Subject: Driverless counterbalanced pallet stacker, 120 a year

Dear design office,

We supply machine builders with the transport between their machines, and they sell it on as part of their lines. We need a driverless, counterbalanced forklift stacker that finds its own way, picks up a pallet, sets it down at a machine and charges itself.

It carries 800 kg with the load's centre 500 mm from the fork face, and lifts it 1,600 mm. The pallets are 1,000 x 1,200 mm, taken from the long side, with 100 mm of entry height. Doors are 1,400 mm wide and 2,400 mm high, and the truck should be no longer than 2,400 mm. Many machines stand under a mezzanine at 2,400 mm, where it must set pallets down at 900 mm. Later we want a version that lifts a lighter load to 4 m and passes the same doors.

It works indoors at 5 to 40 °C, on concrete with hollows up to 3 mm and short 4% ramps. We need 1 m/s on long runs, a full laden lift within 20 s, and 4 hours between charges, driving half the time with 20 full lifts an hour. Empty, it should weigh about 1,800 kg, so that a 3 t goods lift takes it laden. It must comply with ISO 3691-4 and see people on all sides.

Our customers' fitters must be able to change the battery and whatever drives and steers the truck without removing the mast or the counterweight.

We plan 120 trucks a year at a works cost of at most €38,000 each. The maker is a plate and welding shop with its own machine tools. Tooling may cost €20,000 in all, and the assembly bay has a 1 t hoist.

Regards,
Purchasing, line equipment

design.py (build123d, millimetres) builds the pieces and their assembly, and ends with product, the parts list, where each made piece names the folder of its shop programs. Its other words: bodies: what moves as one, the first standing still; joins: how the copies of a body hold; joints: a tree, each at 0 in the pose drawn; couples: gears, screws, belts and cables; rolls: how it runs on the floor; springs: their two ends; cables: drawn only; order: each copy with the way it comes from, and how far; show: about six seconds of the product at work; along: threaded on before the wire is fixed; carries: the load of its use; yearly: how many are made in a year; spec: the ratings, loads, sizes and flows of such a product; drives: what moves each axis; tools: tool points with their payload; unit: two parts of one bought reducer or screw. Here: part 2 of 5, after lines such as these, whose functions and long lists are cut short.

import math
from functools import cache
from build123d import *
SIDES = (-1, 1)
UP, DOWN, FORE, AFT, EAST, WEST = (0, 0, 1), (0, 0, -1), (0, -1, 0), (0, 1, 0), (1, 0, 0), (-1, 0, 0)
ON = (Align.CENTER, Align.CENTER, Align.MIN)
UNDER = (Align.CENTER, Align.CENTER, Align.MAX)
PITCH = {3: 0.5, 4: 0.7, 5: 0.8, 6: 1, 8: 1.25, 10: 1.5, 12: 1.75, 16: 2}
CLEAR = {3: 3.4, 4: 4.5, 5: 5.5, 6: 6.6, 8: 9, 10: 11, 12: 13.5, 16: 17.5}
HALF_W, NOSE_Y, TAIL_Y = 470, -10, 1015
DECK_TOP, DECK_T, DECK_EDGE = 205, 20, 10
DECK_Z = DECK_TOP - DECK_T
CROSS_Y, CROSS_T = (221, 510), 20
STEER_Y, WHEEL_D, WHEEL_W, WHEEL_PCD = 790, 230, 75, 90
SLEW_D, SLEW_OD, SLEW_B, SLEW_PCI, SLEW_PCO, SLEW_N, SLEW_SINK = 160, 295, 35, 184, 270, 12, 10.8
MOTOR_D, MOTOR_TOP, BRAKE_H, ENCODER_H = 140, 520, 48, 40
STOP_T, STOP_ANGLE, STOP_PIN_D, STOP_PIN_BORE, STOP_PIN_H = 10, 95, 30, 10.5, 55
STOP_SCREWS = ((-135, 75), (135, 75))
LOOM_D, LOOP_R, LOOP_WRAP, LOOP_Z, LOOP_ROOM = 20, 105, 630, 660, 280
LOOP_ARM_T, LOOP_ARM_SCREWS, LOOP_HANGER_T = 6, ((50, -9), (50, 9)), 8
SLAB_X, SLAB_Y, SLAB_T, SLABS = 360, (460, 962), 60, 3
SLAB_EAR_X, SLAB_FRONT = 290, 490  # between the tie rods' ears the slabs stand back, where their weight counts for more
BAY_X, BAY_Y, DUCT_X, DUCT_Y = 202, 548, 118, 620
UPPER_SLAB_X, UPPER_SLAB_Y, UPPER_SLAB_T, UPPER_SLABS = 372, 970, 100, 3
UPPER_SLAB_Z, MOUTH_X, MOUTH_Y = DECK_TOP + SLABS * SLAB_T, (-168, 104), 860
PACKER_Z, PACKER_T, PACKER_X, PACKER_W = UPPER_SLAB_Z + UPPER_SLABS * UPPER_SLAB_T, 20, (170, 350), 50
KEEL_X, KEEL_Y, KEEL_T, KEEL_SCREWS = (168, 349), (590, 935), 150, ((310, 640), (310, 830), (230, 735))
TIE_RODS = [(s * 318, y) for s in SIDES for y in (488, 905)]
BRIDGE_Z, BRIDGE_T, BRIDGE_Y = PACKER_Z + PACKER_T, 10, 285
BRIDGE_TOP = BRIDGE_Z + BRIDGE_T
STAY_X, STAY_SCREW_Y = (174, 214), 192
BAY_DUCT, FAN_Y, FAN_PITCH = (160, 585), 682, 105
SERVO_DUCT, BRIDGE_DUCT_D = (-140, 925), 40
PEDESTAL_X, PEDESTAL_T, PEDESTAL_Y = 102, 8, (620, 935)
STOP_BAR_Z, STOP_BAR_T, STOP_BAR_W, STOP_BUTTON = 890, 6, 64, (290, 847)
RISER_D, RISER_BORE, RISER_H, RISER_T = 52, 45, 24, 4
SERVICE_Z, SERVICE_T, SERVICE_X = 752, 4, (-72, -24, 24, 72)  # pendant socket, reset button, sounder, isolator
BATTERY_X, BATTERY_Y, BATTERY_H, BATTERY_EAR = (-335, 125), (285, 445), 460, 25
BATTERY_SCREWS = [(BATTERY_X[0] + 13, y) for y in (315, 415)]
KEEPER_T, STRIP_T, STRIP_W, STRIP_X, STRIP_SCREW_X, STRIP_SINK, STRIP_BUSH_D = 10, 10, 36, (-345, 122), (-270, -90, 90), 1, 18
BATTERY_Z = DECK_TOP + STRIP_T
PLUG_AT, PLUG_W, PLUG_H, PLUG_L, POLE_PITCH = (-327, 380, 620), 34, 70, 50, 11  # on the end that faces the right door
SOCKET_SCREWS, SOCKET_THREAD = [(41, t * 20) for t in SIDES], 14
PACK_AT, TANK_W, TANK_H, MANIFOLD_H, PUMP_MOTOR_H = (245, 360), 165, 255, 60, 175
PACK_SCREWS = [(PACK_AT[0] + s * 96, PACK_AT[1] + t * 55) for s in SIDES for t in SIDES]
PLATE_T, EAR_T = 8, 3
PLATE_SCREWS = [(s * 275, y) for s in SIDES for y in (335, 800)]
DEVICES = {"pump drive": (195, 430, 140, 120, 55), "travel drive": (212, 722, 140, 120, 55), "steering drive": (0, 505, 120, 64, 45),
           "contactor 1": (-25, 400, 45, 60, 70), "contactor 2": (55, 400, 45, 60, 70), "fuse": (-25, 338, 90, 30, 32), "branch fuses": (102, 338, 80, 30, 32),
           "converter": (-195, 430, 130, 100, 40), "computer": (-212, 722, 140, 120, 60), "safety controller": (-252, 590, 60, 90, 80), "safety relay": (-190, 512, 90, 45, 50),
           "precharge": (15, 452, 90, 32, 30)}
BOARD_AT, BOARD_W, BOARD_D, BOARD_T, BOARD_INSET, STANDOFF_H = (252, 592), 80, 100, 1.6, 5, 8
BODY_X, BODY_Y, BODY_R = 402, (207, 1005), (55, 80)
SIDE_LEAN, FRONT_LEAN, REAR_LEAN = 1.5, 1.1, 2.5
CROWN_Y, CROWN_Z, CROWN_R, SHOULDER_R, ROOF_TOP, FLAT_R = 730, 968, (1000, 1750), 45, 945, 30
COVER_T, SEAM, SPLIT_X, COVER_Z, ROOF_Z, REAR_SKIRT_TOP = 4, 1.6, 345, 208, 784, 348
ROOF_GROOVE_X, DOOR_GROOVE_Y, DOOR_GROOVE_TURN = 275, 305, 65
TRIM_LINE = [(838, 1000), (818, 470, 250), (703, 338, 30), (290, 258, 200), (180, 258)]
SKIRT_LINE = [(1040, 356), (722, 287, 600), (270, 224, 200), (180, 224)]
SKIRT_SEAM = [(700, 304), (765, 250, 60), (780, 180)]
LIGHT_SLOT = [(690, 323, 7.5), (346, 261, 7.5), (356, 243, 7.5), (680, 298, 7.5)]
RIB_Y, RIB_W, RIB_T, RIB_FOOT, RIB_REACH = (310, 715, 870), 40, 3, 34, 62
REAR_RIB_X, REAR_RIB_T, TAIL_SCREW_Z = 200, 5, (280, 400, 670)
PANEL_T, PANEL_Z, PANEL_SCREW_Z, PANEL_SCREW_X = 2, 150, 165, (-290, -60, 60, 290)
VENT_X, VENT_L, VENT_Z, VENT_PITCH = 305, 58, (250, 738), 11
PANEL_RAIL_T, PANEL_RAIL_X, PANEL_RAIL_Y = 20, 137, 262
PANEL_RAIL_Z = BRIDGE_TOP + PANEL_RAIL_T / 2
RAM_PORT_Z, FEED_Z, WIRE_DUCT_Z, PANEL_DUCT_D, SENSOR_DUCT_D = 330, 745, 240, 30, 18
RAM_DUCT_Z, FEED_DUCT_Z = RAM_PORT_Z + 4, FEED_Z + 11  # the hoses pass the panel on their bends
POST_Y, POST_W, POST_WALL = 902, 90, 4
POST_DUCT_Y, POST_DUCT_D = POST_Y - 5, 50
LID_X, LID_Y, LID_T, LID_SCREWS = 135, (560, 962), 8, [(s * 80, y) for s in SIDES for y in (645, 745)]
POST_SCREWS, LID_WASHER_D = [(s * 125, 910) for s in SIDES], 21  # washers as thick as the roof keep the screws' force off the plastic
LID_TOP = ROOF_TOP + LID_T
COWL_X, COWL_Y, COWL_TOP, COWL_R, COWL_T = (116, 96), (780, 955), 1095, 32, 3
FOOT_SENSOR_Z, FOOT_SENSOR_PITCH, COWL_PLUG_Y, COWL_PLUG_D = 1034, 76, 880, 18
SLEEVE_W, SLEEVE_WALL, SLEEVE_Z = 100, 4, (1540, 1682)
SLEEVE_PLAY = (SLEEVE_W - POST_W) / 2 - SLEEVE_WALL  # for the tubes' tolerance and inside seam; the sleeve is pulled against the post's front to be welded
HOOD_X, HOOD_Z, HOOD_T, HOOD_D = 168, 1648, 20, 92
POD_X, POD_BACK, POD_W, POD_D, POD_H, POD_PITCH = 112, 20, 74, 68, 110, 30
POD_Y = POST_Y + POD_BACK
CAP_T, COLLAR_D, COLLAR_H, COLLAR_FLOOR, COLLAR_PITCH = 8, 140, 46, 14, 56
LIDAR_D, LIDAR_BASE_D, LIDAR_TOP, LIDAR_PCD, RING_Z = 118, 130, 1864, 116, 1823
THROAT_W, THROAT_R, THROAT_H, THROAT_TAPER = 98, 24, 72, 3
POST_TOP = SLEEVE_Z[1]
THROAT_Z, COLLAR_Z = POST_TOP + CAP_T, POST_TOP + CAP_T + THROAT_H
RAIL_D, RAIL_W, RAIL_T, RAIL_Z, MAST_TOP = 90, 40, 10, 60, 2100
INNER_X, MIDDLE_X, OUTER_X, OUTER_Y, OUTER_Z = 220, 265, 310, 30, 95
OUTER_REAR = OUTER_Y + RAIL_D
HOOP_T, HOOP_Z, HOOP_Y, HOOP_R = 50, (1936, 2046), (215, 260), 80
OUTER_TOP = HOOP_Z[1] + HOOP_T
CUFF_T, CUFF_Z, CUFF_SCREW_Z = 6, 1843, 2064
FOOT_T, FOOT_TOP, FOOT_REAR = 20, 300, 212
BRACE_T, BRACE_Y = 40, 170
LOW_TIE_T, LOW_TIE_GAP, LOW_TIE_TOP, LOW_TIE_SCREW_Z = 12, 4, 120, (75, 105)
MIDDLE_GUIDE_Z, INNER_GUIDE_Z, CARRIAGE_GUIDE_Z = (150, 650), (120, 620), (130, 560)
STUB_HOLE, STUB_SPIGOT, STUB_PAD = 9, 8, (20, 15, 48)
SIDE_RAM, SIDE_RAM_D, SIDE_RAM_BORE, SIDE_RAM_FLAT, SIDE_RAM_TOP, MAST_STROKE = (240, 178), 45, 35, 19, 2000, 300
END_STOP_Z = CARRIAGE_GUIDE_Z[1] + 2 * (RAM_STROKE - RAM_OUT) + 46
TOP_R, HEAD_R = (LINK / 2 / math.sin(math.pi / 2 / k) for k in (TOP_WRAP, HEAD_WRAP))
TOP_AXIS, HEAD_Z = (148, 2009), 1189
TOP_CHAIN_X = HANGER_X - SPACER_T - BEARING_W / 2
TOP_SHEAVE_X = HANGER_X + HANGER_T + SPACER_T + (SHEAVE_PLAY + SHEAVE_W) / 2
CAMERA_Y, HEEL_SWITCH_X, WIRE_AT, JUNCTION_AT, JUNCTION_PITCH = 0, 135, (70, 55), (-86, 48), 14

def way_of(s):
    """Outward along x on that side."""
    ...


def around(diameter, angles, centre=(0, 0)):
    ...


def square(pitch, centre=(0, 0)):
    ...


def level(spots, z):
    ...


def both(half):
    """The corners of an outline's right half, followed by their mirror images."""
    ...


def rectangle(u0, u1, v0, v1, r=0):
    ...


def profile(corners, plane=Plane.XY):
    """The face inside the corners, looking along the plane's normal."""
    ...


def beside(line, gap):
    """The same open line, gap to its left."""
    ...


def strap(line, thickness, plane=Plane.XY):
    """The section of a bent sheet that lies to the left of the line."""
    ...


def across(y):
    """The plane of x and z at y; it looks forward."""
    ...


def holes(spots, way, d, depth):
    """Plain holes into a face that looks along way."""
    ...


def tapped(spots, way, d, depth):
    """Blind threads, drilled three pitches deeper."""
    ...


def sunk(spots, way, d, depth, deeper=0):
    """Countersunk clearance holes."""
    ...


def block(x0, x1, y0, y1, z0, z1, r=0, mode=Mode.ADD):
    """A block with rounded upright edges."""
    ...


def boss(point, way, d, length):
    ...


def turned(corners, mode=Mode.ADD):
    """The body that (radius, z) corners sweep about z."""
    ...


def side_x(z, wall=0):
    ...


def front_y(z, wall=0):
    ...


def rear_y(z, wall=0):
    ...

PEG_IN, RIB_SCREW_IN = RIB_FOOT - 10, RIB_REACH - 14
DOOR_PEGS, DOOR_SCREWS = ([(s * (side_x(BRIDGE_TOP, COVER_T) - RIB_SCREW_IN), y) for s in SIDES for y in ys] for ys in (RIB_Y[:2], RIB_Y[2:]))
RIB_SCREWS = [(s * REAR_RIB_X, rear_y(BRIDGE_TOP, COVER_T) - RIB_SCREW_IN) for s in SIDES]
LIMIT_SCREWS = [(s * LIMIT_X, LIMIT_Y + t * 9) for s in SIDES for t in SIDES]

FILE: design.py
def make_brake():
    """Coil body and armature, on three sleeves round the disc."""
    with BuildPart() as brake:
        turned([(18, 9.2), (64, 9.2), (64, 16), (62, 16), (62, 17), (64, 17), (64, BRAKE_H, 2), (18, BRAKE_H)])
        for x, y in around(112, (90, 210, 330)):
            boss((x, y, 0), UP, 10, BRAKE_H + 6)
        holes(level(LOOP_ARM_SCREWS, BRAKE_H), UP, 5, 12)
    return brake.part


def make_loop_arm():
    """Screwed on the brake, it carries the cable loop's turning end."""
    with BuildPart() as arm:
        block(LOOP_ARM_SCREWS[0][0] - 10, LOOP_R + 9, -16, 16, 0, LOOP_ARM_T, 5)
        holes(level(LOOP_ARM_SCREWS, LOOP_ARM_T), UP, CLEAR[5], LOOP_ARM_T)
        holes([(LOOP_R - CLIP_REACH[LOOM_D], 0, LOOP_ARM_T)], UP, 5, LOOP_ARM_T)
    return arm.part


def make_loop_hanger():
    """Welded under the bridge, it carries the cable loop's fixed end."""
    with BuildPart() as hanger:
        extrude(profile(both([(12, BRIDGE_Z), (12, LOOP_Z - 8, 5)]), Plane.XZ), amount=LOOP_HANGER_T)
        holes([(0, 0, LOOP_Z + CLIP_REACH[LOOM_D])], AFT, 5, LOOP_HANGER_T)
    return hanger.part


def make_brake_disc():
    with BuildPart() as disc:
        turned([(10, 0.1), (48, 0.1), (48, 9.1), (17, 9.1), (17, 20), (10, 20)])
    return disc.part


def make_encoder():
    with BuildPart() as encoder:
        turned([(10.05, 0), (36, 0), (36, 4), (29, 4), (29, ENCODER_H, 3), (0, ENCODER_H), (0, 27), (10.05, 27)])
    return encoder.part


def make_steering_stop():
    """Its two ends meet the stop sleeve just past the quarter turn."""
    angle = STOP_ANGLE - 90 + math.degrees(math.asin(STOP_PIN_D / SLEW_PCI))
    (inner, middle), outer = around(2 * 80, [angle]) + around(2 * 106, [angle]), STOP_SCREWS[1]
    with BuildPart() as stop:
        extrude(profile(both([inner, middle, (outer[0] + 16, middle[1], 6), (outer[0] + 16, outer[1] + 16, 12), (70, 140, 30)])), amount=STOP_T)
        holes([(0, 0, STOP_T)], UP, 161, STOP_T)
        holes(level(STOP_SCREWS, STOP_T), UP, CLEAR[8], STOP_T)
        holes(level(LIMIT_SCREWS, STOP_T), UP, 4, STOP_T)
    return stop.part


def make_stop_sleeve():
    with BuildPart() as sleeve:
        turned(rectangle(STOP_PIN_BORE / 2, STOP_PIN_D / 2, 0, STOP_PIN_H))
    return sleeve.part


def make_block_sensor():
    """It senses toward -y."""
    with BuildPart() as switch:
        block(-14, 14, -15, 15, 0, 12, 2)
        holes([(0, t * 9, 12) for t in SIDES], UP, CLEAR[4], 12)
    return switch.part


# ---------------------------------------------------------------- counterweight, bridge and electrics

SLAB_NOSE = [(SLAB_EAR_X, SLAB_FRONT, 15), (SLAB_EAR_X, SLAB_Y[0], 10)]


def make_slab():
    with BuildPart() as slab:
        extrude(profile(both([*SLAB_NOSE, (SLAB_X, SLAB_Y[0], 10), (SLAB_X, SLAB_Y[1], 50), (BAY_X, SLAB_Y[1], 10), (BAY_X, BAY_Y, 15), (DUCT_X, BAY_Y, 15), (DUCT_X, DUCT_Y, 10)])), amount=SLAB_T)
        holes(level(TIE_RODS, SLAB_T), UP, 18, SLAB_T)
    return slab.part


def make_upper_slab():
    """Above the steering gear the bay narrows to a round room for the motor and its cable loop. Its mouth lets the steering servo out, and two notches in front let the cables down."""
    y, (right, left) = UPPER_SLAB_Y, MOUTH_X
    with BuildPart() as slab:
        rim = both([(UPPER_SLAB_X, y, 70), (UPPER_SLAB_X, SLAB_Y[0], 10), *SLAB_NOSE[::-1], (BAY_X, SLAB_FRONT, 10), (BAY_X, DUCT_Y, 15), (DUCT_X, DUCT_Y, 15), (DUCT_X, SLAB_FRONT, 10)])
        extrude(profile([*rim, (right, y, 10), (right, MOUTH_Y, 15), (left, MOUTH_Y), (left, y, 10)]), amount=UPPER_SLAB_T)
        holes([(0, STEER_Y, UPPER_SLAB_T)], UP, LOOP_ROOM, UPPER_SLAB_T)
        holes(level(TIE_RODS, UPPER_SLAB_T), UP, 18, UPPER_SLAB_T)
    return slab.part


def make_keel_weight():
    """Hangs under the deck beside the drive wheel, clear of the tie nut and of the scanners' view. Both faces are tapped, so that it serves either side."""
    (x0, x1), (y0, y1), (x, y), half = KEEL_X, KEEL_Y, TIE_RODS[-1], KEEL_T / 2
    with BuildPart() as weight:
        extrude(profile([(x0, y0 + 35, 10), (x0 + 30, y0 + 10, 10), (x1, y0, 6), (x1, y - 26, 6), (x - 26, y - 26, 15), (x - 26, y1, 6), (x0, y1, 6)]), amount=half, both=True)
        for s in SIDES:
            tapped(level(KEEL_SCREWS, s * half), (0, 0, s), 12, 33)
    return weight.part


def make_bridge_packer():
    """The slabs' rolled thickness leaves a gap of 7 to 26 under the bridge. Packers come in steps of 0.5, and are chosen to bring it level with the mast's brace."""
    with BuildPart() as packer:
        block(*PACKER_X, -PACKER_W / 2, PACKER_W / 2, 0, PACKER_T, 6)
        holes([(TIE_RODS[-1][0], 0, PACKER_T)], UP, CLEAR[16], PACKER_T)
    return packer.part


STAY_SCREWS = [(s * sum(STAY_X) / 2, STAY_SCREW_Y) for s in SIDES]
FAN_SCREWS, BRIDGE_DUCTS = square(FAN_PITCH, (0, FAN_Y)), [(0, STEER_Y), SERVO_DUCT]


def make_bridge():
    """Caps the counterweight, carries the electrics, and stays the mast by its two arms."""
    t, tip = BRIDGE_T, BRACE_Y
    with BuildPart() as bridge:
        extrude(profile(both([(STAY_X[0], BRIDGE_Y + 30, 20), (STAY_X[0], tip, 6), (STAY_X[1], tip, 6), (STAY_X[1], BRIDGE_Y, 15), (SLAB_X, BRIDGE_Y, 10), (SLAB_X, SLAB_Y[1], 50)])), amount=t)
        for s in SIDES:
            block(s * BAY_DUCT[0] - 35, s * BAY_DUCT[0] + 35, BAY_DUCT[1] - 32, BAY_DUCT[1] + 32, 0, t, 12, Mode.SUBTRACT)
        holes([(0, FAN_Y, t)], UP, 116, t)
        holes(level(BRIDGE_DUCTS, t), UP, BRIDGE_DUCT_D, t)
        holes(level(TIE_RODS, t), UP, CLEAR[16], t)
        holes(level(STAY_SCREWS, t), UP, CLEAR[16], t)
        holes(level(PLATE_SCREWS + DOOR_PEGS + RIB_SCREWS, t), UP, 6, t)
        holes(level(DOOR_SCREWS, t), UP, 8, t)
        holes(level(FAN_SCREWS, t), UP, 4, t)
    return bridge.part


PEDESTAL_TOP = ROOF_TOP - COVER_T


def make_pedestal_leg():
    top, (front, rear) = PEDESTAL_TOP - PEDESTAL_T, PEDESTAL_Y
    notch = (STOP_BUTTON[1] - 30, STOP_BUTTON[1] + 30)
    with BuildPart() as leg:
        extrude(profile(rectangle(front, rear, BRIDGE_TOP, top), Plane.YZ), amount=PEDESTAL_T)
        for window in (rectangle(front + 35, notch[0] - 30, BRIDGE_TOP + 30, top - 30, 20), rectangle(notch[0] - 8, rear - 30, BRIDGE_TOP + 30, STOP_BAR_Z - 25, 20),
                       rectangle(notch[0] - 8, notch[1] + 8, STOP_BAR_Z, STOP_BAR_Z + 22, 4)):
            extrude(profile(window, Plane.YZ), amount=PEDESTAL_T, mode=Mode.SUBTRACT)
    return leg.part


def make_pedestal_top():
    with BuildPart() as top:
        block(-PEDESTAL_X - PEDESTAL_T, PEDESTAL_X + PEDESTAL_T, *PEDESTAL_Y, 0, PEDESTAL_T, 6)
        x, y = POST_SCREWS[1]
        block(-x - 13, x + 13, y - 14, y + 14, 0, PEDESTAL_T, 10)
        holes([(0, POST_DUCT_Y, PEDESTAL_T)], UP, POST_DUCT_D, PEDESTAL_T)
        holes(level(LID_SCREWS, PEDESTAL_T), UP, 8, PEDESTAL_T)
        holes(level(POST_SCREWS, PEDESTAL_T), UP, 6, PEDESTAL_T)
    return top.part


def make_stop_bar():
    """Hangs in the windows of the pedestal's legs and carries both stop buttons."""
    x, y = STOP_BUTTON
    with BuildPart() as bar:
        block(-x - 30, x + 30, y - STOP_BAR_W / 2, y + STOP_BAR_W / 2, 0, STOP_BAR_T, 28)
        holes([(s * x, y, STOP_BAR_T) for s in SIDES], UP, RISER_BORE, STOP_BAR_T)
    return bar.part


def make_button_riser():
    """Welded on the stop bar, it stands through the roof as the button's base."""
    r, bore, hole = RISER_D / 2, RISER_BORE / 2, PANEL_HOLE / 2
    with BuildPart() as riser:
        turned([(bore, 0), (r, 0), (r, RISER_H - 1), (r - 1, RISER_H), (hole, RISER_H), (hole, RISER_H - RISER_T), (bore, RISER_H - RISER_T)])
    return riser.part


def make_service_panel():
    with BuildPart() as panel:
        extrude(profile(rectangle(-PEDESTAL_X - PEDESTAL_T, PEDESTAL_X + PEDESTAL_T, BRIDGE_TOP, SERVICE_Z + 45), across(PEDESTAL_Y[1] + SERVICE_T)), amount=SERVICE_T)
        holes([(x, PEDESTAL_Y[1], SERVICE_Z) for x in SERVICE_X], FORE, PANEL_HOLE, SERVICE_T)
    return panel.part


def device_screws(name, placed=True):
    x, y, w, d, _ = DEVICES[name]
    x, y = (x, y) if placed else (0, 0)
    return [(x + s * (w / 2 + 7), y + t * (d / 2 - 10)) for s in SIDES for t in (SIDES if d > 80 else (0,))]


DEVICE_SCREWS = [p for name in DEVICES for p in device_screws(name)]
BOARD_HOLES = [(s * (BOARD_W / 2 - BOARD_INSET), t * (BOARD_D / 2 - BOARD_INSET)) for s in SIDES for t in SIDES]
STANDOFFS = [(BOARD_AT[0] + x, BOARD_AT[1] + y) for x, y in BOARD_HOLES]


def make_electrical_plate():
    duct = (BAY_DUCT[0] + 37, BAY_DUCT[1] - 36, BAY_DUCT[1] + 36)
    with BuildPart() as plate:
        extrude(profile(both([(300, BRIDGE_Y + 32, 10), (300, 815, 10), (122, 815, 10), (122, duct[2], 10), (duct[0], duct[2], 10), (duct[0], duct[1], 10)])), amount=PLATE_T)
        holes(level(PLATE_SCREWS, PLATE_T), UP, CLEAR[6], PLATE_T)
        holes(level(DEVICE_SCREWS, PLATE_T), UP, 5, PLATE_T)
        holes(level(STANDOFFS, PLATE_T), UP, 3, PLATE_T)
    return plate.part


# Power studs, rows of keyed sockets, and fins of each device
FITTINGS = {"pump drive": (3, (3,), 9), "travel drive": (3, (2,), 9), "steering drive": (3, (2,), 0), "contactor 1": (2, (1,), 0), "contactor 2": (2, (1,), 0), "fuse": (2, (), 0), "branch fuses": (4, (), 0),
            "converter": (2, (4,), 8), "computer": (0, (6, 6), 9), "safety controller": (0, (5, 5, 5, 5), 0), "safety relay": (0, (3,), 0), "precharge": (2, (1,), 0)}
TERMINAL_H = 8


def terminals(name):
    """Studs, then sockets, in rows from the front of the lid to its rear."""
    (_, _, w, d, _), (studs, sockets, _) = DEVICES[name], FITTINGS[name]
    rows = [count for count in (studs, *sockets) if count]
    return [((k - (count - 1) / 2) * (w - 4) / count, (row / max(len(rows) - 1, 1) - 0.5) * (d - 30)) for row, count in enumerate(rows) for k in range(count)]


def make_device(name):
    """A cased unit on a base with ears."""
    (_, _, w, d, h), (studs, _, fins) = DEVICES[name], FITTINGS[name]
    with BuildPart() as unit:
        block(-w / 2 - 13, w / 2 + 13, -d / 2, d / 2, 0, EAR_T, 3)
        block(-w / 2, w / 2, -d / 2, d / 2, EAR_T, h, 4)
        for x, y in terminals(name)[:studs]:
            boss((x, y, h), UP, 13, TERMINAL_H)
        for x, y in terminals(name)[studs:]:
            block(x - 4.5, x + 4.5, y - 6, y + 6, h, h + TERMINAL_H)
        for k in range(fins):
            x = (k - (fins - 1) / 2) * (w - 20) / fins
            block(x - 3, x + 3, -d / 2 + 30, d / 2 - 30, h - 10, h, mode=Mode.SUBTRACT)
        holes(level(device_screws(name, False), EAR_T), UP, CLEAR[5], EAR_T)
    return unit.part


# Sockets on the output board
BOARD_SOCKETS = {"supply": (-20, -42), "safe supply": (-20, 43), "computer": (-30, -16), "safety": (-30, 27),
                 **{name: (30, 16 * k - 32) for k, name in enumerate(("fan", "left light", "right light", "valve", "brake"))}}


def make_board():
    with BuildPart() as board:
        block(-BOARD_W / 2, BOARD_W / 2, -BOARD_D / 2, BOARD_D / 2, 0, BOARD_T)
        holes(level(BOARD_HOLES, BOARD_T), UP, 3.2, BOARD_T)
    return board.part


def make_standoff():
    flats, undercut = 5.5, 1.5 * PITCH[3]
    with BuildPart() as standoff:
        Cylinder(0.59 * flats, STANDOFF_H, align=ON)
        chamfer(standoff.edges().filter_by(GeomType.CIRCLE), 0.08 * flats)
        with BuildSketch():
            RegularPolygon(flats / 2, 6, major_radius=False, rotation=30)
        extrude(amount=STANDOFF_H, mode=Mode.INTERSECT)
        holes([(0, 0, STANDOFF_H)], UP, 3, 6)
        Cylinder(1.5 - 0.65 * PITCH[3], undercut, align=UNDER)
        boss((0, 0, -undercut), DOWN, 3, 6 - undercut)
        chamfer(standoff.edges().group_by(Axis.Z)[0], 0.6 * PITCH[3])
    return standoff.part


def make_fan():
    with BuildPart() as fan:
        block(-60, 60, -60, 60, 0, 25, 6)
        holes([(0, 0, 25)], UP, 114, 25)
        boss((0, 0, 0), UP, 42, 23)
        with PolarLocations(38, 4):
            Box(42, 5, 3, align=ON)
        with Locations((0, 0, 14)), PolarLocations(37, 7):
            Box(36, 24, 1.5, rotation=(35, 0, 0))
        holes(level(square(FAN_PITCH), 25), UP, CLEAR[4], 25)
    return fan.part


SOCKET_HOLES = [(BATTERY_X[0] + BATTERY_EAR, PLUG_AT[1] + y, PLUG_AT[2] + z - BATTERY_Z) for y, z in SOCKET_SCREWS]


def make_battery():
    (x0, x1), (y0, y1) = BATTERY_X, BATTERY_Y
    with BuildPart() as battery:
        block(x0, x1, y0, y1, 0, 6, 6)
        block(x0 + BATTERY_EAR, x1 - BATTERY_EAR, y0, y1, 6, BATTERY_H, 8)
        extrude(profile([(0, 0), (-44, 0, 14), (-44, 150, 14), (0, 150), (0, 136), (-32, 136, 5), (-32, 14, 5), (0, 14)], across((y0 + y1) / 2).shift_origin((x0 + BATTERY_EAR, (y0 + y1) / 2, 160))), amount=10, both=True)  # handle
        holes(level(BATTERY_SCREWS, 6), UP, CLEAR[10], 6)
        holes(SOCKET_HOLES, WEST, 5, SOCKET_THREAD)
    return battery.part


POLES = [(k - 2) * POLE_PITCH for k in range(5)]  # data, charge minus, charge plus, minus, plus
PLUG_NOSE, PLUG_WALL, PLUG_PLAY, LATCH_Y, PIN_L = 30, 4, 0.2, 25, 24


def make_battery_socket():
    """Screwed on the battery's case. Its contacts are shrouded, and a rib keys the plug; the mouth lies on y = 0."""
    w, h, floor = PLUG_W / 2 - PLUG_WALL, PLUG_H / 2 - PLUG_WALL, PLUG_NOSE + 1
    with BuildPart() as socket:
        block(-PLUG_W / 2, PLUG_W / 2, 0, PLUG_L, -PLUG_H / 2, PLUG_H / 2, 2)
        block(-w, w, 0, floor, -h, h, mode=Mode.SUBTRACT)
        block(-7, 7, LATCH_Y - 2.2, LATCH_Y + 2.2, -h - 1, h + 1, mode=Mode.SUBTRACT)
        block(-w, 3 - w, 0, floor, 3.5, 7.5)
        for z in POLES:
            boss((0, floor, z), FORE, 8, PIN_L)
        holes([(-PLUG_W / 2, y, z) for y, z in SOCKET_SCREWS], WEST, CLEAR[5], PLUG_W)
    return socket.part


def make_battery_plug():
    """Two latches hold it. A pull of 60 N on its handle parts all five leads, the pilot contact first."""
    w, h, side = PLUG_W / 2 - PLUG_WALL - PLUG_PLAY, PLUG_H / 2 - PLUG_WALL - PLUG_PLAY, 1 - PLUG_W / 2
    with BuildPart() as plug:
        block(side, -side, -PLUG_L, 0, -PLUG_H / 2, PLUG_H / 2, 3)
        block(-w, w, 0, PLUG_NOSE, 3 - h, h - 3)
        block(-w, 3.2 - w, 0, PLUG_NOSE, 3.3, 7.7, mode=Mode.SUBTRACT)
        holes([(0, PLUG_NOSE, z) for z in POLES], AFT, 8, PIN_L)
        for t in SIDES:
            latch = [(0, h - 1.6), (PLUG_NOSE - 1, h - 1.6), (PLUG_NOSE - 1, h), (LATCH_Y + 2, h), (LATCH_Y - 1.2, h + 0.8), (LATCH_Y - 2, h), (0, h)]
            extrude(profile([(y, t * z) for y, z in latch], Plane.YZ), amount=6, both=True)
        extrude(profile([(side, -35), (side - 34, -35, 12), (side - 34, 35, 12), (side, 35), (side, 28), (side - 26, 28, 5), (side - 26, -28, 5), (side, -28)], across(-PLUG_L / 2)), amount=7, both=True)  # handle
    return plug.part


def make_battery_strip():
    """The battery slides on two of these with 150 N, and passes 4 above the door's peg. A steel bush takes the force of its screw."""
    with BuildPart() as strip:
        block(*STRIP_X, -STRIP_W / 2, STRIP_W / 2, 0, STRIP_T, 8)
        sunk([(x, 0, STRIP_T) for x in STRIP_SCREW_X], UP, 6, STRIP_T, STRIP_SINK)
        holes([(BATTERY_SCREWS[0][0], 0, STRIP_T)], UP, STRIP_BUSH_D + 0.5, STRIP_T)
    return strip.part


def make_battery_keeper():
    """The battery slides in from the right until its inner foot lies under two of these; the outer foot is screwed down."""
    with BuildPart() as keeper:
        extrude(profile([(1, -STRIP_T), (10, -STRIP_T), (10, 18, 4), (-15, 18, 2), (-15, 9), (-11, 6.6), (1, 6.6)], Plane.XZ), amount=KEEPER_T / 2, both=True)
    return keeper.part


PACK_FLANGE, TANK_FLANGE, PUMP_SCREWS = 8, 16, [(s * 51, t * 39) for s in SIDES for t in SIDES]


def make_tank():
    half = TANK_W / 2
    with BuildPart() as tank:
        block(-half - 26, half + 26, -half + 10, half - 10, 0, 6, 8)
        block(-half, half, -half, half, 6, TANK_H, 20)
        block(-half + 2, half - 2, -half + 2, half - 2, 8, TANK_H - TANK_FLANGE, 18, Mode.SUBTRACT)
        holes([(0, 0, TANK_H)], UP, 86, TANK_FLANGE)
        holes(level(PUMP_SCREWS, TANK_H), UP, 6, TANK_FLANGE - 2)
        boss((62, 64, TANK_H), UP, 24, 16)  # filler and breather
        holes([(x - PACK_AT[0], y - PACK_AT[1], 6) for x, y in PACK_SCREWS], UP, CLEAR[10], 6)
    return tank.part


MANIFOLD_PORTS, VALVE_Y, VALVE_D = (-36, 0, 36), 20, 36


def make_manifold():
    """With the gear pump and suction filter below it, three G1/4 ports in front, the blocking valve and the proportional valve on the left, and the pressure sensor on the right."""
    with BuildPart() as manifold:
        block(-58, 58, -45, 48, 0, MANIFOLD_H, 4)
        block(-32, 32, -32, 32, -85, 0, 10)
        boss((0, 0, -85), DOWN, 16, 125)
        boss((0, 0, -210), DOWN, 60, 25)
        for x in MANIFOLD_PORTS:
            boss((x, -45, MANIFOLD_H / 2), FORE, 20, 10)
        for t in SIDES:
            boss((58, t * VALVE_Y, MANIFOLD_H / 2), EAST, VALVE_D, 40)
        boss((-58, 0, MANIFOLD_H / 2), WEST, 22, 20)
        holes(level(PUMP_SCREWS, MANIFOLD_H), UP, CLEAR[6], MANIFOLD_H)
    return manifold.part


def make_pump_motor():
    with BuildPart() as motor:
        turned([(0, 0), (57, 0), (57, PUMP_MOTOR_H - 35), (59, PUMP_MOTOR_H - 35), (59, PUMP_MOTOR_H, 8), (0, PUMP_MOTOR_H)])
        block(-20, 20, -66, -50, 90, 130, 3)
        block(-58, 58, -46, 46, 0, PACK_FLANGE, 6)
        holes(level(PUMP_SCREWS, PACK_FLANGE), UP, CLEAR[6], PACK_FLANGE)
    return motor.part


NECK_D, NECK_L, PANEL_HOLE, PANEL_NUT_H, STOP_DEEP, ISOLATOR_DEEP, SOCKET_DEEP = 22, 13, 22.3, 6, 47, 60, 30


def panel_unit(collar, height):
    """The collar and threaded neck of a 22 mm panel unit."""
    turned([(0, -NECK_L), (NECK_D / 2, -NECK_L), (NECK_D / 2, 0), (collar / 2, 0), (collar / 2, height, 1.2), (0, height)])


def make_isolator():
    with BuildPart() as switch:
        panel_unit(48, 8)
        boss((0, 0, -NECK_L), DOWN, 20, ISOLATOR_DEEP - NECK_L)
        block(-22, 22, -6, 6, 8, 26, 5)
    return switch.part


def make_pendant_socket():
    with BuildPart() as socket:
        panel_unit(28, 14)
        boss((0, 0, -NECK_L), DOWN, 18, SOCKET_DEEP - NECK_L)
        holes([(0, 0, 14)], UP, 18, 10)
    return socket.part


def make_reset_button():
    with BuildPart() as button:
        panel_unit(29.5, 9)
        boss((0, 0, 9), UP, 21, 2)
        boss((0, 0, -NECK_L), DOWN, 20, SOCKET_DEEP - NECK_L)
    return button.part


def make_sounder():
    with BuildPart() as sounder:
        panel_unit(29.5, 12)
        boss((0, 0, -NECK_L), DOWN, 20, SOCKET_DEEP - NECK_L)
        holes(level([(0, 0), *around(14, range(0, 360, 60))], 12), UP, 3, 4)
    return sounder.part


STOP_COLLAR_H, STOP_HEAD_Z, STOP_HEAD_TOP = 7, 12, 27
STOP_STEM_D, STOP_LIP_D, STOP_LIP_Z, STOP_TRAVEL = 16, 19, (3, 5), 4.5  # the head stands on a sprung plunger, its lip under the collar's


def make_stop_button():
    with BuildPart() as body:
        panel_unit(40, STOP_COLLAR_H)
        holes([(0, 0, STOP_COLLAR_H)], UP, STOP_STEM_D + 0.3, STOP_COLLAR_H)
        holes([(0, 0, STOP_LIP_Z[1])], UP, STOP_LIP_D + 0.3, STOP_LIP_Z[1] - STOP_LIP_Z[0] + STOP_TRAVEL)
        boss((0, 0, STOP_LIP_Z[0] - STOP_TRAVEL), UP, 8, STOP_TRAVEL)
    return body.part


def make_stop_head():
    """It latches 4.5 down, where its rim still stands 14 above the roof beside it."""
    stem, lip, (low, high), top = STOP_STEM_D / 2, STOP_LIP_D / 2, STOP_LIP_Z, STOP_HEAD_TOP
    with BuildPart() as head:
        turned([(0, low), (lip, low), (lip, high), (stem, high), (stem, STOP_HEAD_Z), (20, STOP_HEAD_Z, 1.5), (20, top, 4), (0, top)])
        with BuildSketch(Plane.XY.offset(top)):  # arrows that show the way to turn
            for a in (0, 120, 240):
                SlotArc(CenterArc((0, 0), 7.6, a, 60), 1.4)
                with Locations(Location((*around(15.2, [a])[0], 0), (0, 0, a + 30))):
                    RegularPolygon(2.8, 3)
        extrude(amount=-0.7, mode=Mode.SUBTRACT)
    return head.part

def make_stop_contacts():
    with BuildPart() as contacts:
        block(-14.75, 14.75, -14.75, 14.75, -NECK_L - 6, -NECK_L, 2)
        for s in SIDES:
            block(5 * s - 4.85, 5 * s + 4.85, -19, 19, -STOP_DEEP, -NECK_L - 6)
        with Locations((0, 0, 8 - STOP_DEEP)), GridLocations(10, 38, 2, 2):
            Box(4.5, 12, 4.5, mode=Mode.SUBTRACT)
        with GridLocations(10, 28, 2, 2):  # sunk terminal screws
            with Locations((0, 0, -STOP_DEEP)):
                Cylinder(3.25, 6, mode=Mode.SUBTRACT)
            with Locations((0, 0, 2.2 - STOP_DEEP)):
                Cylinder(2.75, 2.4)
            with Locations((0, 0, 1 - STOP_DEEP)):
                Box(5.5, 1, 1.6, mode=Mode.SUBTRACT)
    return contacts.part


def make_panel_nut():
    """Drawn behind a panel of 2 mm."""
    with BuildPart() as nut:
        turned(rectangle(NECK_D / 2, 14.5, -2 - PANEL_NUT_H, -2))
        with Locations((0, 0, -2)), PolarLocations(14.5, 12):
            Cylinder(1.45, PANEL_NUT_H, align=UNDER, mode=Mode.SUBTRACT)
    return nut.part

# ---------------------------------------------------------------- covers

def crown_turn(face):
    """Sweeps a section across the roof along the roof's length."""
    axis = Axis((0, CROWN_Y, CROWN_Z - CROWN_R[1]), EAST)
    return Solid.revolve(face.rotate(axis, -50), 100, axis)


@cache
def hull(wall=0):
    """The body that all covers are cut from: leaning walls, a crowned roof with a flat for the lid, round shoulders."""
    low, high, r = DECK_Z, CROWN_Z + 20, CROWN_R[0] - wall
    eaves = CROWN_Z - CROWN_R[0] + math.sqrt(r ** 2 - HALF_W ** 2)
    with BuildSketch(across(CROWN_Y)) as section:
        with BuildLine():
            ThreePointArc((-HALF_W, eaves), (0, CROWN_Z - wall), (HALF_W, eaves))
            Polyline((HALF_W, eaves), (HALF_W, 0), (-HALF_W, 0), (-HALF_W, eaves))
        make_face()
    with BuildPart() as body:
        extrude(profile([(front_y(low, wall), low), (rear_y(low, wall), low), (rear_y(high, wall), high), (front_y(high, wall), high)], Plane.YZ), amount=HALF_W, both=True)
        extrude(profile(both([(side_x(z, wall), z) for z in (0, MAST_TOP)]), across(TAIL_Y)), amount=TAIL_Y, mode=Mode.INTERSECT)
        for end, radius in zip((0, -1), BODY_R):
            corners = body.edges().filter_by(lambda e: e.length > 700 and abs(e.tangent_at().Z) > 0.9 and abs(e.center().X) > CENTRE_X).sort_by(Axis.Y)
            fillet(corners[:2] if end == 0 else corners[-2:], radius - wall)
        add(crown_turn(section.sketch.face()), mode=Mode.INTERSECT)
        fillet(body.faces().sort_by(Axis.Z)[-1].edges(), SHOULDER_R - wall)
        split(bisect_by=Plane.XY.offset(ROOF_TOP - wall), keep=Keep.BOTTOM)
        fillet(body.faces().sort_by(Axis.Z)[-1].edges(), FLAT_R - wall)
    return body.part


@cache
def shell():
    with BuildPart() as skin:
        add(hull())
        add(hull(COVER_T), mode=Mode.SUBTRACT)
    return skin.part


def side_wall(s, depth=0):
    """The plane of a leaning side wall, depth under its outside; its x runs aft and its y up."""
    lean = math.radians(SIDE_LEAN)
    return Plane((s * side_x(0, depth), 0, 0), AFT, (math.cos(lean), 0, s * math.sin(lean)))


REAR_WALL = Plane((0, rear_y(0), 0), EAST, FORE).rotated((REAR_LEAN, 0, 0))

# The router's lines, each with the cover on its left
SIDE_CUT = beside(TRIM_LINE[::-1], SEAM / 2)
TRIM_CUTS = beside(TRIM_LINE, SEAM / 2), beside(SKIRT_LINE[::-1], SEAM / 2)
SKIRT_CUT = beside(SKIRT_LINE, SEAM / 2)
FRONT_SKIRT_CUT, REAR_SKIRT_CUT = beside(SKIRT_SEAM[::-1], SEAM / 2), beside(SKIRT_SEAM, SEAM / 2)


def flank(*regions):
    """The part of the shell's left side that lies inside all regions, seen from the side."""
    with BuildPart() as cover:
        add(shell())
        split(bisect_by=Plane.YZ.offset(SPLIT_X), keep=Keep.TOP)
        for region in regions:
            extrude(profile(region, side_wall(1)), amount=100, both=True, mode=Mode.INTERSECT)
    return cover.part


GROOVE_R, GROOVE_DEPTH = 1.5, 1
DOOR_CORNER, DOOR_GROOVE_R = (side_x(ROOF_Z) - BODY_R[0], front_y(ROOF_Z) + BODY_R[0]), BODY_R[0] + GROOVE_R - GROOVE_DEPTH
DOOR_GROOVE = level([(DOOR_CORNER[0] + DOOR_GROOVE_R, DOOR_GROOVE_Y), *around(2 * DOOR_GROOVE_R, (0, -DOOR_GROOVE_TURN), DOOR_CORNER)], ROOF_Z)


@cache
def make_left_cover():  # the seam round its front corner is a routed groove
    with BuildPart() as cover:
        add(flank([*SIDE_CUT, (SIDE_CUT[0][0], SIDE_CUT[-1][1])]))
        with BuildLine() as path:
            Line(*DOOR_GROOVE[:2])
            TangentArc(*DOOR_GROOVE[1:], tangent=FORE)
        with Locations(*DOOR_GROOVE[::2]):
            Sphere(GROOVE_R + 0.02, mode=Mode.SUBTRACT)
        with BuildSketch(Plane(DOOR_GROOVE[0], z_dir=FORE)):
            Circle(GROOVE_R)
        sweep(path=path.line, mode=Mode.SUBTRACT)
    return cover.part


@cache
def make_left_trim():
    with BuildPart() as trim:
        add(flank([*TRIM_CUTS[0], *TRIM_CUTS[1], (TRIM_CUTS[1][-1][0], TRIM_LINE[0][1])]))
        extrude(profile(LIGHT_SLOT, side_wall(1)), amount=10, both=True, mode=Mode.SUBTRACT)
    return trim.part


BELOW_TRIM = [*SKIRT_CUT, (SKIRT_CUT[-1][0], 0), (SKIRT_CUT[0][0], 0)]


SKIRT_NOSE = front_y(COVER_Z + 8)
FRONT_SKIRT_LINE = [(SKIRT_NOSE + 0.2, 51), (SKIRT_NOSE + 5.5, 0, BODY_R[0]), (SKIRT_SEAM[-1][0] + 10, 0)]


def skirt_plan(s):
    """Square to a side wall; its x runs aft and its y inward."""
    return Plane(side_wall(s).origin, AFT, s * side_wall(s).y_dir)


@cache
def make_left_front_skirt():
    """A flat strip whose nose is bent hot round the body's corner."""
    with BuildPart() as skirt:
        extrude(strap(FRONT_SKIRT_LINE, COVER_T, skirt_plan(1).offset(COVER_Z)), amount=REAR_SKIRT_TOP - COVER_Z)
        for region in (BELOW_TRIM, [*FRONT_SKIRT_CUT, (0, FRONT_SKIRT_CUT[-1][1]), (0, FRONT_SKIRT_CUT[0][1])]):
            extrude(profile(region, side_wall(1)), amount=100, both=True, mode=Mode.INTERSECT)
    return skirt.part


@cache
def make_left_rear_skirt():
    with BuildPart() as skirt:
        add(flank(BELOW_TRIM, [*REAR_SKIRT_CUT, (TAIL_Y, REAR_SKIRT_CUT[-1][1]), (TAIL_Y, ROOF_Z), (REAR_SKIRT_CUT[0][0], ROOF_Z)]))
        split(bisect_by=Plane.XY.offset(COVER_Z), keep=Keep.TOP)
    return skirt.part


def make_right_cover():
    return mirror(make_left_cover(), Plane.YZ)


def make_right_trim():
    return mirror(make_left_trim(), Plane.YZ)


def make_right_front_skirt():
    return mirror(make_left_front_skirt(), Plane.YZ)


def make_right_rear_skirt():
    return mirror(make_left_rear_skirt(), Plane.YZ)


CENTRE_X = SPLIT_X - SEAM
BUTTON_HOLE = RISER_D + 4
GROOVE_Z = CROWN_Z - CROWN_R[0] + math.sqrt(CROWN_R[0] ** 2 - ROOF_GROOVE_X ** 2) + GROOVE_R - GROOVE_DEPTH


def make_roof():  # the two seams along its crown are routed grooves
    with BuildPart() as roof:
        add(shell())
        block(-CENTRE_X, CENTRE_X, 0, TAIL_Y, ROOF_Z, MAST_TOP, mode=Mode.INTERSECT)
        holes([(s * STOP_BUTTON[0], STOP_BUTTON[1], CROWN_Z) for s in SIDES], UP, BUTTON_HOLE, 100)
        holes([(0, POST_DUCT_Y, ROOF_TOP)], UP, POST_DUCT_D, 10)
        holes(level(LID_SCREWS + POST_SCREWS, ROOF_TOP), UP, LID_WASHER_D + 1, 10)
        for s in SIDES:
            add(crown_turn(across(CROWN_Y) * Pos(s * ROOF_GROOVE_X, GROOVE_Z) * Face(Wire.make_circle(GROOVE_R))), mode=Mode.SUBTRACT)
    return roof.part


TAIL_WAY = -REAR_WALL.z_dir


def tail_screws(heights):
    return [(s * REAR_RIB_X, rear_y(z), z) for z in heights for s in SIDES]


SERVICE_NOTCH = both([(SERVICE_X[-1] + 32, ROOF_Z + 20), (SERVICE_X[-1] + 32, SERVICE_Z - 30, 12)])


def make_rear_cover():
    with BuildPart() as cover:
        add(shell())
        block(-CENTRE_X, CENTRE_X, STEER_Y, TAIL_Y, REAR_SKIRT_TOP + SEAM, ROOF_Z - SEAM, mode=Mode.INTERSECT)
        extrude(profile(SERVICE_NOTCH, REAR_WALL), amount=10, both=True, mode=Mode.SUBTRACT)
        holes(tail_screws(TAIL_SCREW_Z[1:]), TAIL_WAY, CLEAR[6], 2 * COVER_T)
    return cover.part


def make_tail_skirt():
    with BuildPart() as skirt:
        add(shell())
        block(-CENTRE_X, CENTRE_X, STEER_Y, TAIL_Y, COVER_Z, REAR_SKIRT_TOP, mode=Mode.INTERSECT)
        holes(tail_screws(TAIL_SCREW_Z[:1]), TAIL_WAY, CLEAR[6], 2 * COVER_T)
    return skirt.part


def rib_line(face, t):
    low, top = face(DECK_TOP, COVER_T), BRIDGE_TOP + t
    return [(low - RIB_FOOT, DECK_TOP), (low, DECK_TOP, 2 * t), (face(top, COVER_T), top, 2 * t), (face(BRIDGE_TOP, COVER_T) - RIB_REACH, top)]


def rib(face, t, top_hole):
    """Its foot drops over a peg on the deck, and its top lies on the bridge."""
    extrude(strap(rib_line(face, t), t, Plane.XZ), amount=RIB_W / 2, both=True)
    holes([(face(DECK_TOP, COVER_T) - PEG_IN, 0, DECK_TOP)], DOWN, CLEAR[10], t)
    holes([(face(BRIDGE_TOP, COVER_T) - RIB_SCREW_IN, 0, BRIDGE_TOP + t)], UP, top_hole, t)


def make_side_rib():
    """Three are bonded behind each door. The door lifts off its pegs once the screw in the last rib is out, which is reached through the rear cover's opening."""
    with BuildPart() as strip:
        rib(side_x, RIB_T, CLEAR[10])
    return strip.part


def make_rear_rib():
    """Stays on the truck; the rear cover and tail skirt are screwed to it from outside."""
    with BuildPart() as strip:
        rib(rear_y, REAR_RIB_T, CLEAR[6])
        holes([(rear_y(z), 0, z) for z in TAIL_SCREW_Z], (TAIL_WAY.Y, 0, TAIL_WAY.Z), 5, 2 * (COVER_T + REAR_RIB_T))
    return strip.part


def make_light_lens():
    with BuildPart() as lens:
        with BuildSketch():
            add(profile(LIGHT_SLOT))
            offset(amount=-0.4)
        extrude(amount=COVER_T / 2, both=True)
    return lens.part


def make_light_strip():
    with BuildPart() as strip:
        extrude(profile([(y, z + rise, r) for (y, z, r), rise in zip(LIGHT_SLOT, (6, 5, -5, -6))]), amount=3, both=True)
    return strip.part


PANEL_Y = CROSS_Y[0] - PANEL_T
PANEL_DUCTS = [(s * SIDE_RAM[0], RAM_DUCT_Z) for s in SIDES] + [(s * TOP_SHEAVE_X, FEED_DUCT_Z) for s in SIDES] + [(WIRE_AT[0], WIRE_DUCT_Z)]


def make_front_panel():
    tab = OUTER_X + FOOT_T - 2
    with BuildPart() as panel:
        extrude(profile(both([(tab, PANEL_Z, 6), (tab, COVER_Z), (CENTRE_X - 1, COVER_Z), (CENTRE_X - 1, ROOF_Z - SEAM, 8)]), across(CROSS_Y[0])), amount=PANEL_T)
        with BuildSketch(across(CROSS_Y[0])):
            with Locations(*[(s * VENT_X, z + k * VENT_PITCH) for s in SIDES for z in VENT_Z for k in range(4)]):
                SlotOverall(VENT_L, 5)
            with Locations(*[(s * sum(STAY_X) / 2, BRIDGE_Z + BRIDGE_T / 2) for s in SIDES]):
                Rectangle(STAY_X[1] - STAY_X[0] + 4, BRIDGE_T + 6)
            with Locations(*PANEL_DUCTS):
                Circle(PANEL_DUCT_D / 2)
        extrude(amount=PANEL_T, mode=Mode.SUBTRACT)
        holes([(x, PANEL_Y, PANEL_SCREW_Z) for x in PANEL_SCREW_X], FORE, CLEAR[6], PANEL_T)
        holes([(s * PANEL_RAIL_X, PANEL_Y, PANEL_RAIL_Z) for s in SIDES], FORE, 7.5, PANEL_T)
    return panel.part


def make_panel_rail():
    """Welded on an arm of the bridge, it backs the front panel's top."""
    face, inside, rear = CROSS_Y[0], PANEL_RAIL_X - 9, PANEL_RAIL_Y
    with BuildPart() as rail:
        extrude(profile([(inside, face), (CENTRE_X - 10, face), (CENTRE_X - 10, face + 14, 4), (STAY_X[1], face + 14, 10), (STAY_X[1], rear, 6), (inside, rear, 6)]), amount=PANEL_RAIL_T / 2, both=True)
        tapped([(PANEL_RAIL_X, face, 0)], FORE, 6, 16)
    return rail.part


def grommet(hole, wall):
    """A push-in grommet: the wall lies between its flange, on z = 0, and its tapered barb."""
    r, lip, barb = hole / 2, 2.5, 0.8
    with BuildPart() as ring:
        turned([(r - lip, -wall - lip), (r - barb, -wall - lip), (r + barb, -wall), (r, -wall), (r, 0), (r + lip, 0), (r + lip, lip, 2), (r - lip, lip, 1)])
    return ring.part


def blanking_plug(hole, wall):
    r, lip, barb = hole / 2, 2.5, 0.8
    with BuildPart() as plug:
        turned([(0, 0), (r - lip, 0), (r - lip, -wall - lip), (r - barb, -wall - lip), (r + barb, -wall), (r, -wall), (r, 0), (r + lip, 0), (r + lip, 1.5, 1), (0, 1.5)])
    return plug.part


# ---------------------------------------------------------------- sensor post

POD_Z = HOOD_Z - POD_H / 2
POD_SCREWS = [(s * POD_X, POD_Y + t * POD_PITCH / 2) for s in SIDES for t in SIDES]
COLLAR_SCREWS = square(COLLAR_PITCH)
LIDAR_SCREWS = around(LIDAR_PCD, (90, 270))


def make_lid():
    with BuildPart() as lid:
        block(-LID_X, LID_X, *LID_Y, 0, LID_T, 25)
        holes([(0, POST_DUCT_Y, LID_T)], UP, POST_DUCT_D, LID_T)
        sunk(level(LID_SCREWS, LID_T), UP, 8, LID_T)
        sunk(level(POST_SCREWS, LID_T), UP, 6, LID_T)
    return lid.part


def box_tube(w, h, wall, length, plane=Plane.XY):
    extrude(profile(rectangle(-w / 2, w / 2, -h / 2, h / 2, 1.5 * wall), plane), amount=length)
    extrude(profile(rectangle(wall - w / 2, w / 2 - wall, wall - h / 2, h / 2 - wall, wall / 2), plane), amount=length, mode=Mode.SUBTRACT)


def make_post():
    with BuildPart() as post:
        box_tube(POST_W, POST_W, POST_WALL, POST_TOP - LID_TOP)
        for s in SIDES:
            holes([(s * POST_W / 2, POD_BACK, POD_Z - LID_TOP)], way_of(s), SENSOR_DUCT_D, POST_WALL)
        holes([(0, -POST_W / 2, FOOT_SENSOR_Z - LID_TOP)], FORE, SENSOR_DUCT_D, POST_WALL)
    return post.part


def make_post_sleeve():
    with BuildPart() as sleeve:
        box_tube(SLEEVE_W, SLEEVE_W, SLEEVE_WALL, SLEEVE_Z[1] - SLEEVE_Z[0])
        for s in SIDES:
            holes([(s * SLEEVE_W / 2, POD_BACK - SLEEVE_PLAY, POD_Z - SLEEVE_Z[0])], way_of(s), SENSOR_DUCT_D, SLEEVE_WALL)
    return sleeve.part


def make_pod_hood():
    with BuildPart() as hood:
        extrude(profile([(SLEEVE_W / 2, -HOOD_D / 2 + 6), (HOOD_X, -HOOD_D / 2, 14), (HOOD_X, HOOD_D / 2, 14), (SLEEVE_W / 2, HOOD_D / 2 - 6)]), amount=HOOD_T)
        sunk([(POD_X, t * POD_PITCH / 2, HOOD_T) for t in SIDES], UP, 5, HOOD_T)
    return hood.part


def make_camera_pod():
    """Lenses look forward, aft and outward; the gland on its inner side meets the post."""
    w, d, h = POD_W / 2, POD_D / 2, POD_H / 2
    with BuildPart() as pod:
        loft([profile(rectangle(-w + e, w - e, -d + e, d - e, 12), Plane.XY.offset(z)) for z, e in ((-h, 9), (-h / 2, 2), (0, 0), (h / 2, 2), (h, 9))])
        boss((0, 0, 0), WEST, 44, POD_X - SLEEVE_W / 2 - 0.5)
        for way, reach in ((FORE, d), (AFT, d), (EAST, w)):
            with BuildSketch(Plane((0, 0, 0), UP, way)):  # a raised oval round each lens
                SlotOverall(76, 42)
            extrude(amount=reach + 1)
            boss((0, 0, 0), way, 38, reach + 3)
            holes([tuple((reach + 3) * v for v in way)], way, 26, 5)
        holes([(0, t * POD_PITCH / 2, h) for t in SIDES], UP, 5, 14)
    return pod.part


def make_pod_lens():
    with BuildPart() as lens:
        turned([(0, 0), (13, 0), (13, 3, 2), (0, 3)])
    return lens.part


def make_post_cap():
    """It lies on the ends of post and sleeve, and its seam with the sleeve is dressed flush."""
    half = SLEEVE_W / 2
    with BuildPart() as cap:
        block(-half, half, SLEEVE_PLAY - half, SLEEVE_PLAY + half, 0, CAP_T, 1.5 * SLEEVE_WALL)
        holes([(0, 0, CAP_T)], UP, 36, CAP_T)
        holes(level(COLLAR_SCREWS, CAP_T), UP, 8, CAP_T)
    return cap.part


COLLAR_BORE, COLLAR_DUCT, COLLAR_EDGE = LIDAR_BASE_D + 0.4, 36, 2


def make_post_neck():
    """The rounded, tapering neck under the lidar; the collar's screws pass through it into the cap."""
    half = THROAT_W / 2
    with BuildPart() as neck:
        extrude(profile(rectangle(-half, half, -half, half, THROAT_R)), amount=THROAT_H, taper=THROAT_TAPER)
        holes([(0, 0, THROAT_H)], UP, COLLAR_DUCT, THROAT_H)
        holes(level(COLLAR_SCREWS, THROAT_H), UP, CLEAR[8], THROAT_H)
    return neck.part


def make_lidar_collar():
    r, e = COLLAR_D / 2, COLLAR_EDGE
    with BuildPart() as collar:
        turned([(COLLAR_DUCT / 2, 0), (r - e, 0), (r, e), (r, COLLAR_H - e), (r - e, COLLAR_H), (COLLAR_BORE / 2 + 1, COLLAR_H), (COLLAR_BORE / 2, COLLAR_H - 1), (COLLAR_BORE / 2, COLLAR_FLOOR), (COLLAR_DUCT / 2, COLLAR_FLOOR)])
        sunk(level(COLLAR_SCREWS, COLLAR_FLOOR), UP, 8, COLLAR_FLOOR)
        holes(level(LIDAR_SCREWS, 0), DOWN, CLEAR[5], COLLAR_FLOOR)
    return collar.part


LIDAR_Z = COLLAR_Z + COLLAR_FLOOR


def make_lidar():
    r, base, ring, top = LIDAR_D / 2, COLLAR_H - COLLAR_FLOOR - 2, RING_Z - LIDAR_Z, LIDAR_TOP - LIDAR_Z
    with BuildPart() as lidar:
        turned([(0, 0), (LIDAR_BASE_D / 2, 0, 1), (LIDAR_BASE_D / 2, base), (r, base), (r, ring), (r - 4, ring), (r - 4, ring + 11), (r, ring + 11), (r, top, 4), (0, top)])
        holes(level(LIDAR_SCREWS, 0), DOWN, 5, 12)
    return lidar.part


def make_lidar_ring():
    with BuildPart() as ring:
        turned(rectangle(LIDAR_D / 2 - 4, LIDAR_D / 2, 0, 11))
    return ring.part


COWL_LINE = both([(COWL_X[0], LID_TOP + 0.5), (COWL_X[1], COWL_TOP, COWL_R)])
COWL_END = [(x, z if r else LID_TOP, *r) for x, z, *r in beside(COWL_LINE, COWL_T + 0.1)]
COWL_FACE_Y, COWL_FACE_T = COWL_Y[0] + 6, 6
COWL_LEAN = (COWL_X[0] - COWL_X[1]) / (COWL_TOP - COWL_LINE[0][1])
COWL_PLUGS = [((s * (COWL_X[1] + COWL_LEAN * (COWL_TOP - FOOT_SENSOR_Z)), COWL_PLUG_Y, FOOT_SENSOR_Z), (s, 0, COWL_LEAN)) for s in SIDES]  # the sensor's plug is reached through these


def make_cowl():
    gap = POST_W / 2 + 0.5
    with BuildPart() as cowl:
        extrude(strap(COWL_LINE, COWL_T, across(COWL_Y[1])), amount=COWL_Y[1] - COWL_Y[0])
        block(-gap, gap, POST_Y - gap, POST_Y + gap, COWL_TOP - COWL_T, COWL_TOP, 6, Mode.SUBTRACT)
        for spot, way in COWL_PLUGS:
            holes([spot], way, COWL_PLUG_D, COWL_T)
    return cowl.part


def make_cowl_end():
    with BuildPart() as end:
        extrude(profile(COWL_END, Plane.XZ), amount=-COWL_FACE_T)
        holes([(0, 0, FOOT_SENSOR_Z + t * FOOT_SENSOR_PITCH / 2) for t in SIDES], FORE, 5, COWL_FACE_T)
        holes([(0, 0, FOOT_SENSOR_Z)], FORE, SENSOR_DUCT_D, COWL_FACE_T)
    return end.part


def make_cowl_back():
    with BuildPart() as end:
        extrude(profile(COWL_END, Plane.XZ), amount=-COWL_T)
    return end.part


def make_foot_sensor():
    with BuildPart() as sensor:
        extrude(profile(rectangle(-14, 14, -46, 46, 8), Plane.XZ), amount=4)
        extrude(profile(rectangle(-46, 46, -30, 30, 10), Plane.XZ), amount=40)
        fillet(sensor.edges().group_by(Axis.Y)[0], 4)
        extrude(profile(rectangle(-34, 34, -17, 17, 5), across(-37)), amount=3, mode=Mode.SUBTRACT)
        holes([(0, -4, t * FOOT_SENSOR_PITCH / 2) for t in SIDES], FORE, CLEAR[5], 4)
    return sensor.part


def make_foot_sensor_window():
    with BuildPart() as window:
        extrude(profile(rectangle(-34, 34, -17, 17, 5), across(-37)), amount=2)
    return window.part


# ---------------------------------------------------------------- mast

def channel(bottom, top):
    """A rail: the web's outside on y = 0, the flanges toward +y."""
    d, t = RAIL_D / 2, RAIL_T
    extrude(profile(both([(d, 0), (d, RAIL_W), (d - t, RAIL_W), (d - t, t)]), Plane.XY.offset(bottom)), amount=top - bottom)


FLANGE_HOLE_X = 24
END_STOP_SCREWS = [(t * 18, END_STOP_Z + 20) for t in SIDES]


def make_outer_rail():
    """Both flanges are drilled, so that one rail serves either side."""
    with BuildPart() as rail:
        channel(OUTER_Z, OUTER_TOP)
        holes([(0, 0, CUFF_SCREW_Z)], FORE, 8, RAIL_T)
        for t in SIDES:
            holes([(t * RAIL_D / 2, FLANGE_HOLE_X, CUFF_SCREW_Z)], way_of(t), 8, RAIL_T)
    return rail.part


def make_middle_rail():
    with BuildPart() as rail:
        channel(RAIL_Z, MAST_TOP)
        for t in SIDES:
            holes([(t * OUTER_Y, 0, z) for z in MIDDLE_GUIDE_Z], FORE, STUB_HOLE, RAIL_T)
            holes([(t * RAIL_D / 2, FLANGE_HOLE_X, z) for z in LOW_TIE_SCREW_Z], way_of(t), 8, RAIL_T)
    return rail.part


def make_stub_pad():
    """Welded behind the middle rail and dressed flush with its web, it gives the stub's fillet weld a land all round."""
    t, reach, length = STUB_PAD
    with BuildPart() as pad:
        extrude(profile([(0, -length / 2), (reach, -length / 2, 12), (reach, length / 2, 12), (0, length / 2)], Plane.YZ), amount=t)
    return pad.part


def make_inner_rail():
    with BuildPart() as rail:
        channel(RAIL_Z, MAST_TOP)
        holes([(x, 0, z) for x, z in END_STOP_SCREWS], FORE, 8, RAIL_T)
        holes([(0, 0, z) for z in INNER_GUIDE_Z], FORE, STUB_HOLE, RAIL_T)
    return rail.part


HOOP_X = OUTER_X + CUFF_T
HOOP_OUTSIDE = [(HOOP_X, HOOP_Y[1], HOOP_R), (HOOP_X, OUTER_REAR)]
RAM_EAR = [(OUTER_X - RAIL_W, OUTER_REAR), (OUTER_X - RAIL_W - 6, OUTER_REAR + 5), (SIDE_RAM[0] - 47, OUTER_REAR + 5, 15)]
SIDE_RAMS = [(s * SIDE_RAM[0], SIDE_RAM[1]) for s in SIDES]


def make_upper_hoop():
    with BuildPart() as hoop:
        extrude(profile(both([*HOOP_OUTSIDE, (OUTER_X - RAIL_W, OUTER_REAR), (OUTER_X - RAIL_W, HOOP_Y[0], 35)])), amount=HOOP_T)
    return hoop.part


def make_lower_hoop():
    """Its eyes steady the side rams."""
    with BuildPart() as hoop:
        extrude(profile(both([*HOOP_OUTSIDE, *RAM_EAR, (RAM_EAR[-1][0], HOOP_Y[0], 12)])), amount=HOOP_T)
        holes(level(SIDE_RAMS, HOOP_T), UP, SIDE_RAM_D + 3, HOOP_T)
    return hoop.part


def make_hoop_web():
    with BuildPart() as web:
        extrude(profile(rectangle(OUTER_REAR, OUTER_REAR + 72, HOOP_Z[0] + HOOP_T, HOOP_Z[1]), Plane.YZ), amount=RAIL_T)
    return web.part


CUFF_W, CUFF_L = 45, OUTER_TOP - CUFF_Z


def cuff(screw_z):
    """An angle round the outer rail's top, its corner on the z axis."""
    t = CUFF_T
    with BuildPart() as angle:
        extrude(profile([(0, 0), (CUFF_W, 0), (CUFF_W, t), (t, t), (t, RAIL_D), (0, RAIL_D)]), amount=CUFF_L)
        holes([(t + FLANGE_HOLE_X, 0, screw_z)], FORE, CLEAR[8], t)
        holes([(0, t + RAIL_D / 2, screw_z)], WEST, CLEAR[8], t)
    return angle.part


def make_right_cuff():
    return cuff(CUFF_SCREW_Z - CUFF_Z)


def make_left_cuff():
    return cuff(OUTER_TOP - CUFF_SCREW_Z)


def make_brace():
    """The outer mast's middle tie: it anchors the long chains and takes the bridge's arms."""
    with BuildPart() as brace:
        extrude(profile(both([(SIDE_RAM[0] + 20, FOOT_REAR, 15), (OUTER_X, OUTER_REAR + 4), (OUTER_X, OUTER_REAR), *RAM_EAR, (RAM_EAR[-1][0], BRACE_Y, 12)])), amount=BRACE_T)
        holes(level(SIDE_RAMS, BRACE_T), UP, SIDE_RAM_D + 3, BRACE_T)
        holes([(s * TOP_CHAIN_X, TOP_AXIS[0] + TOP_R, BRACE_T) for s in SIDES], UP, CLEAR[12], BRACE_T)
        holes(level(STAY_SCREWS, BRACE_T), UP, 16, BRACE_T)
    return brace.part
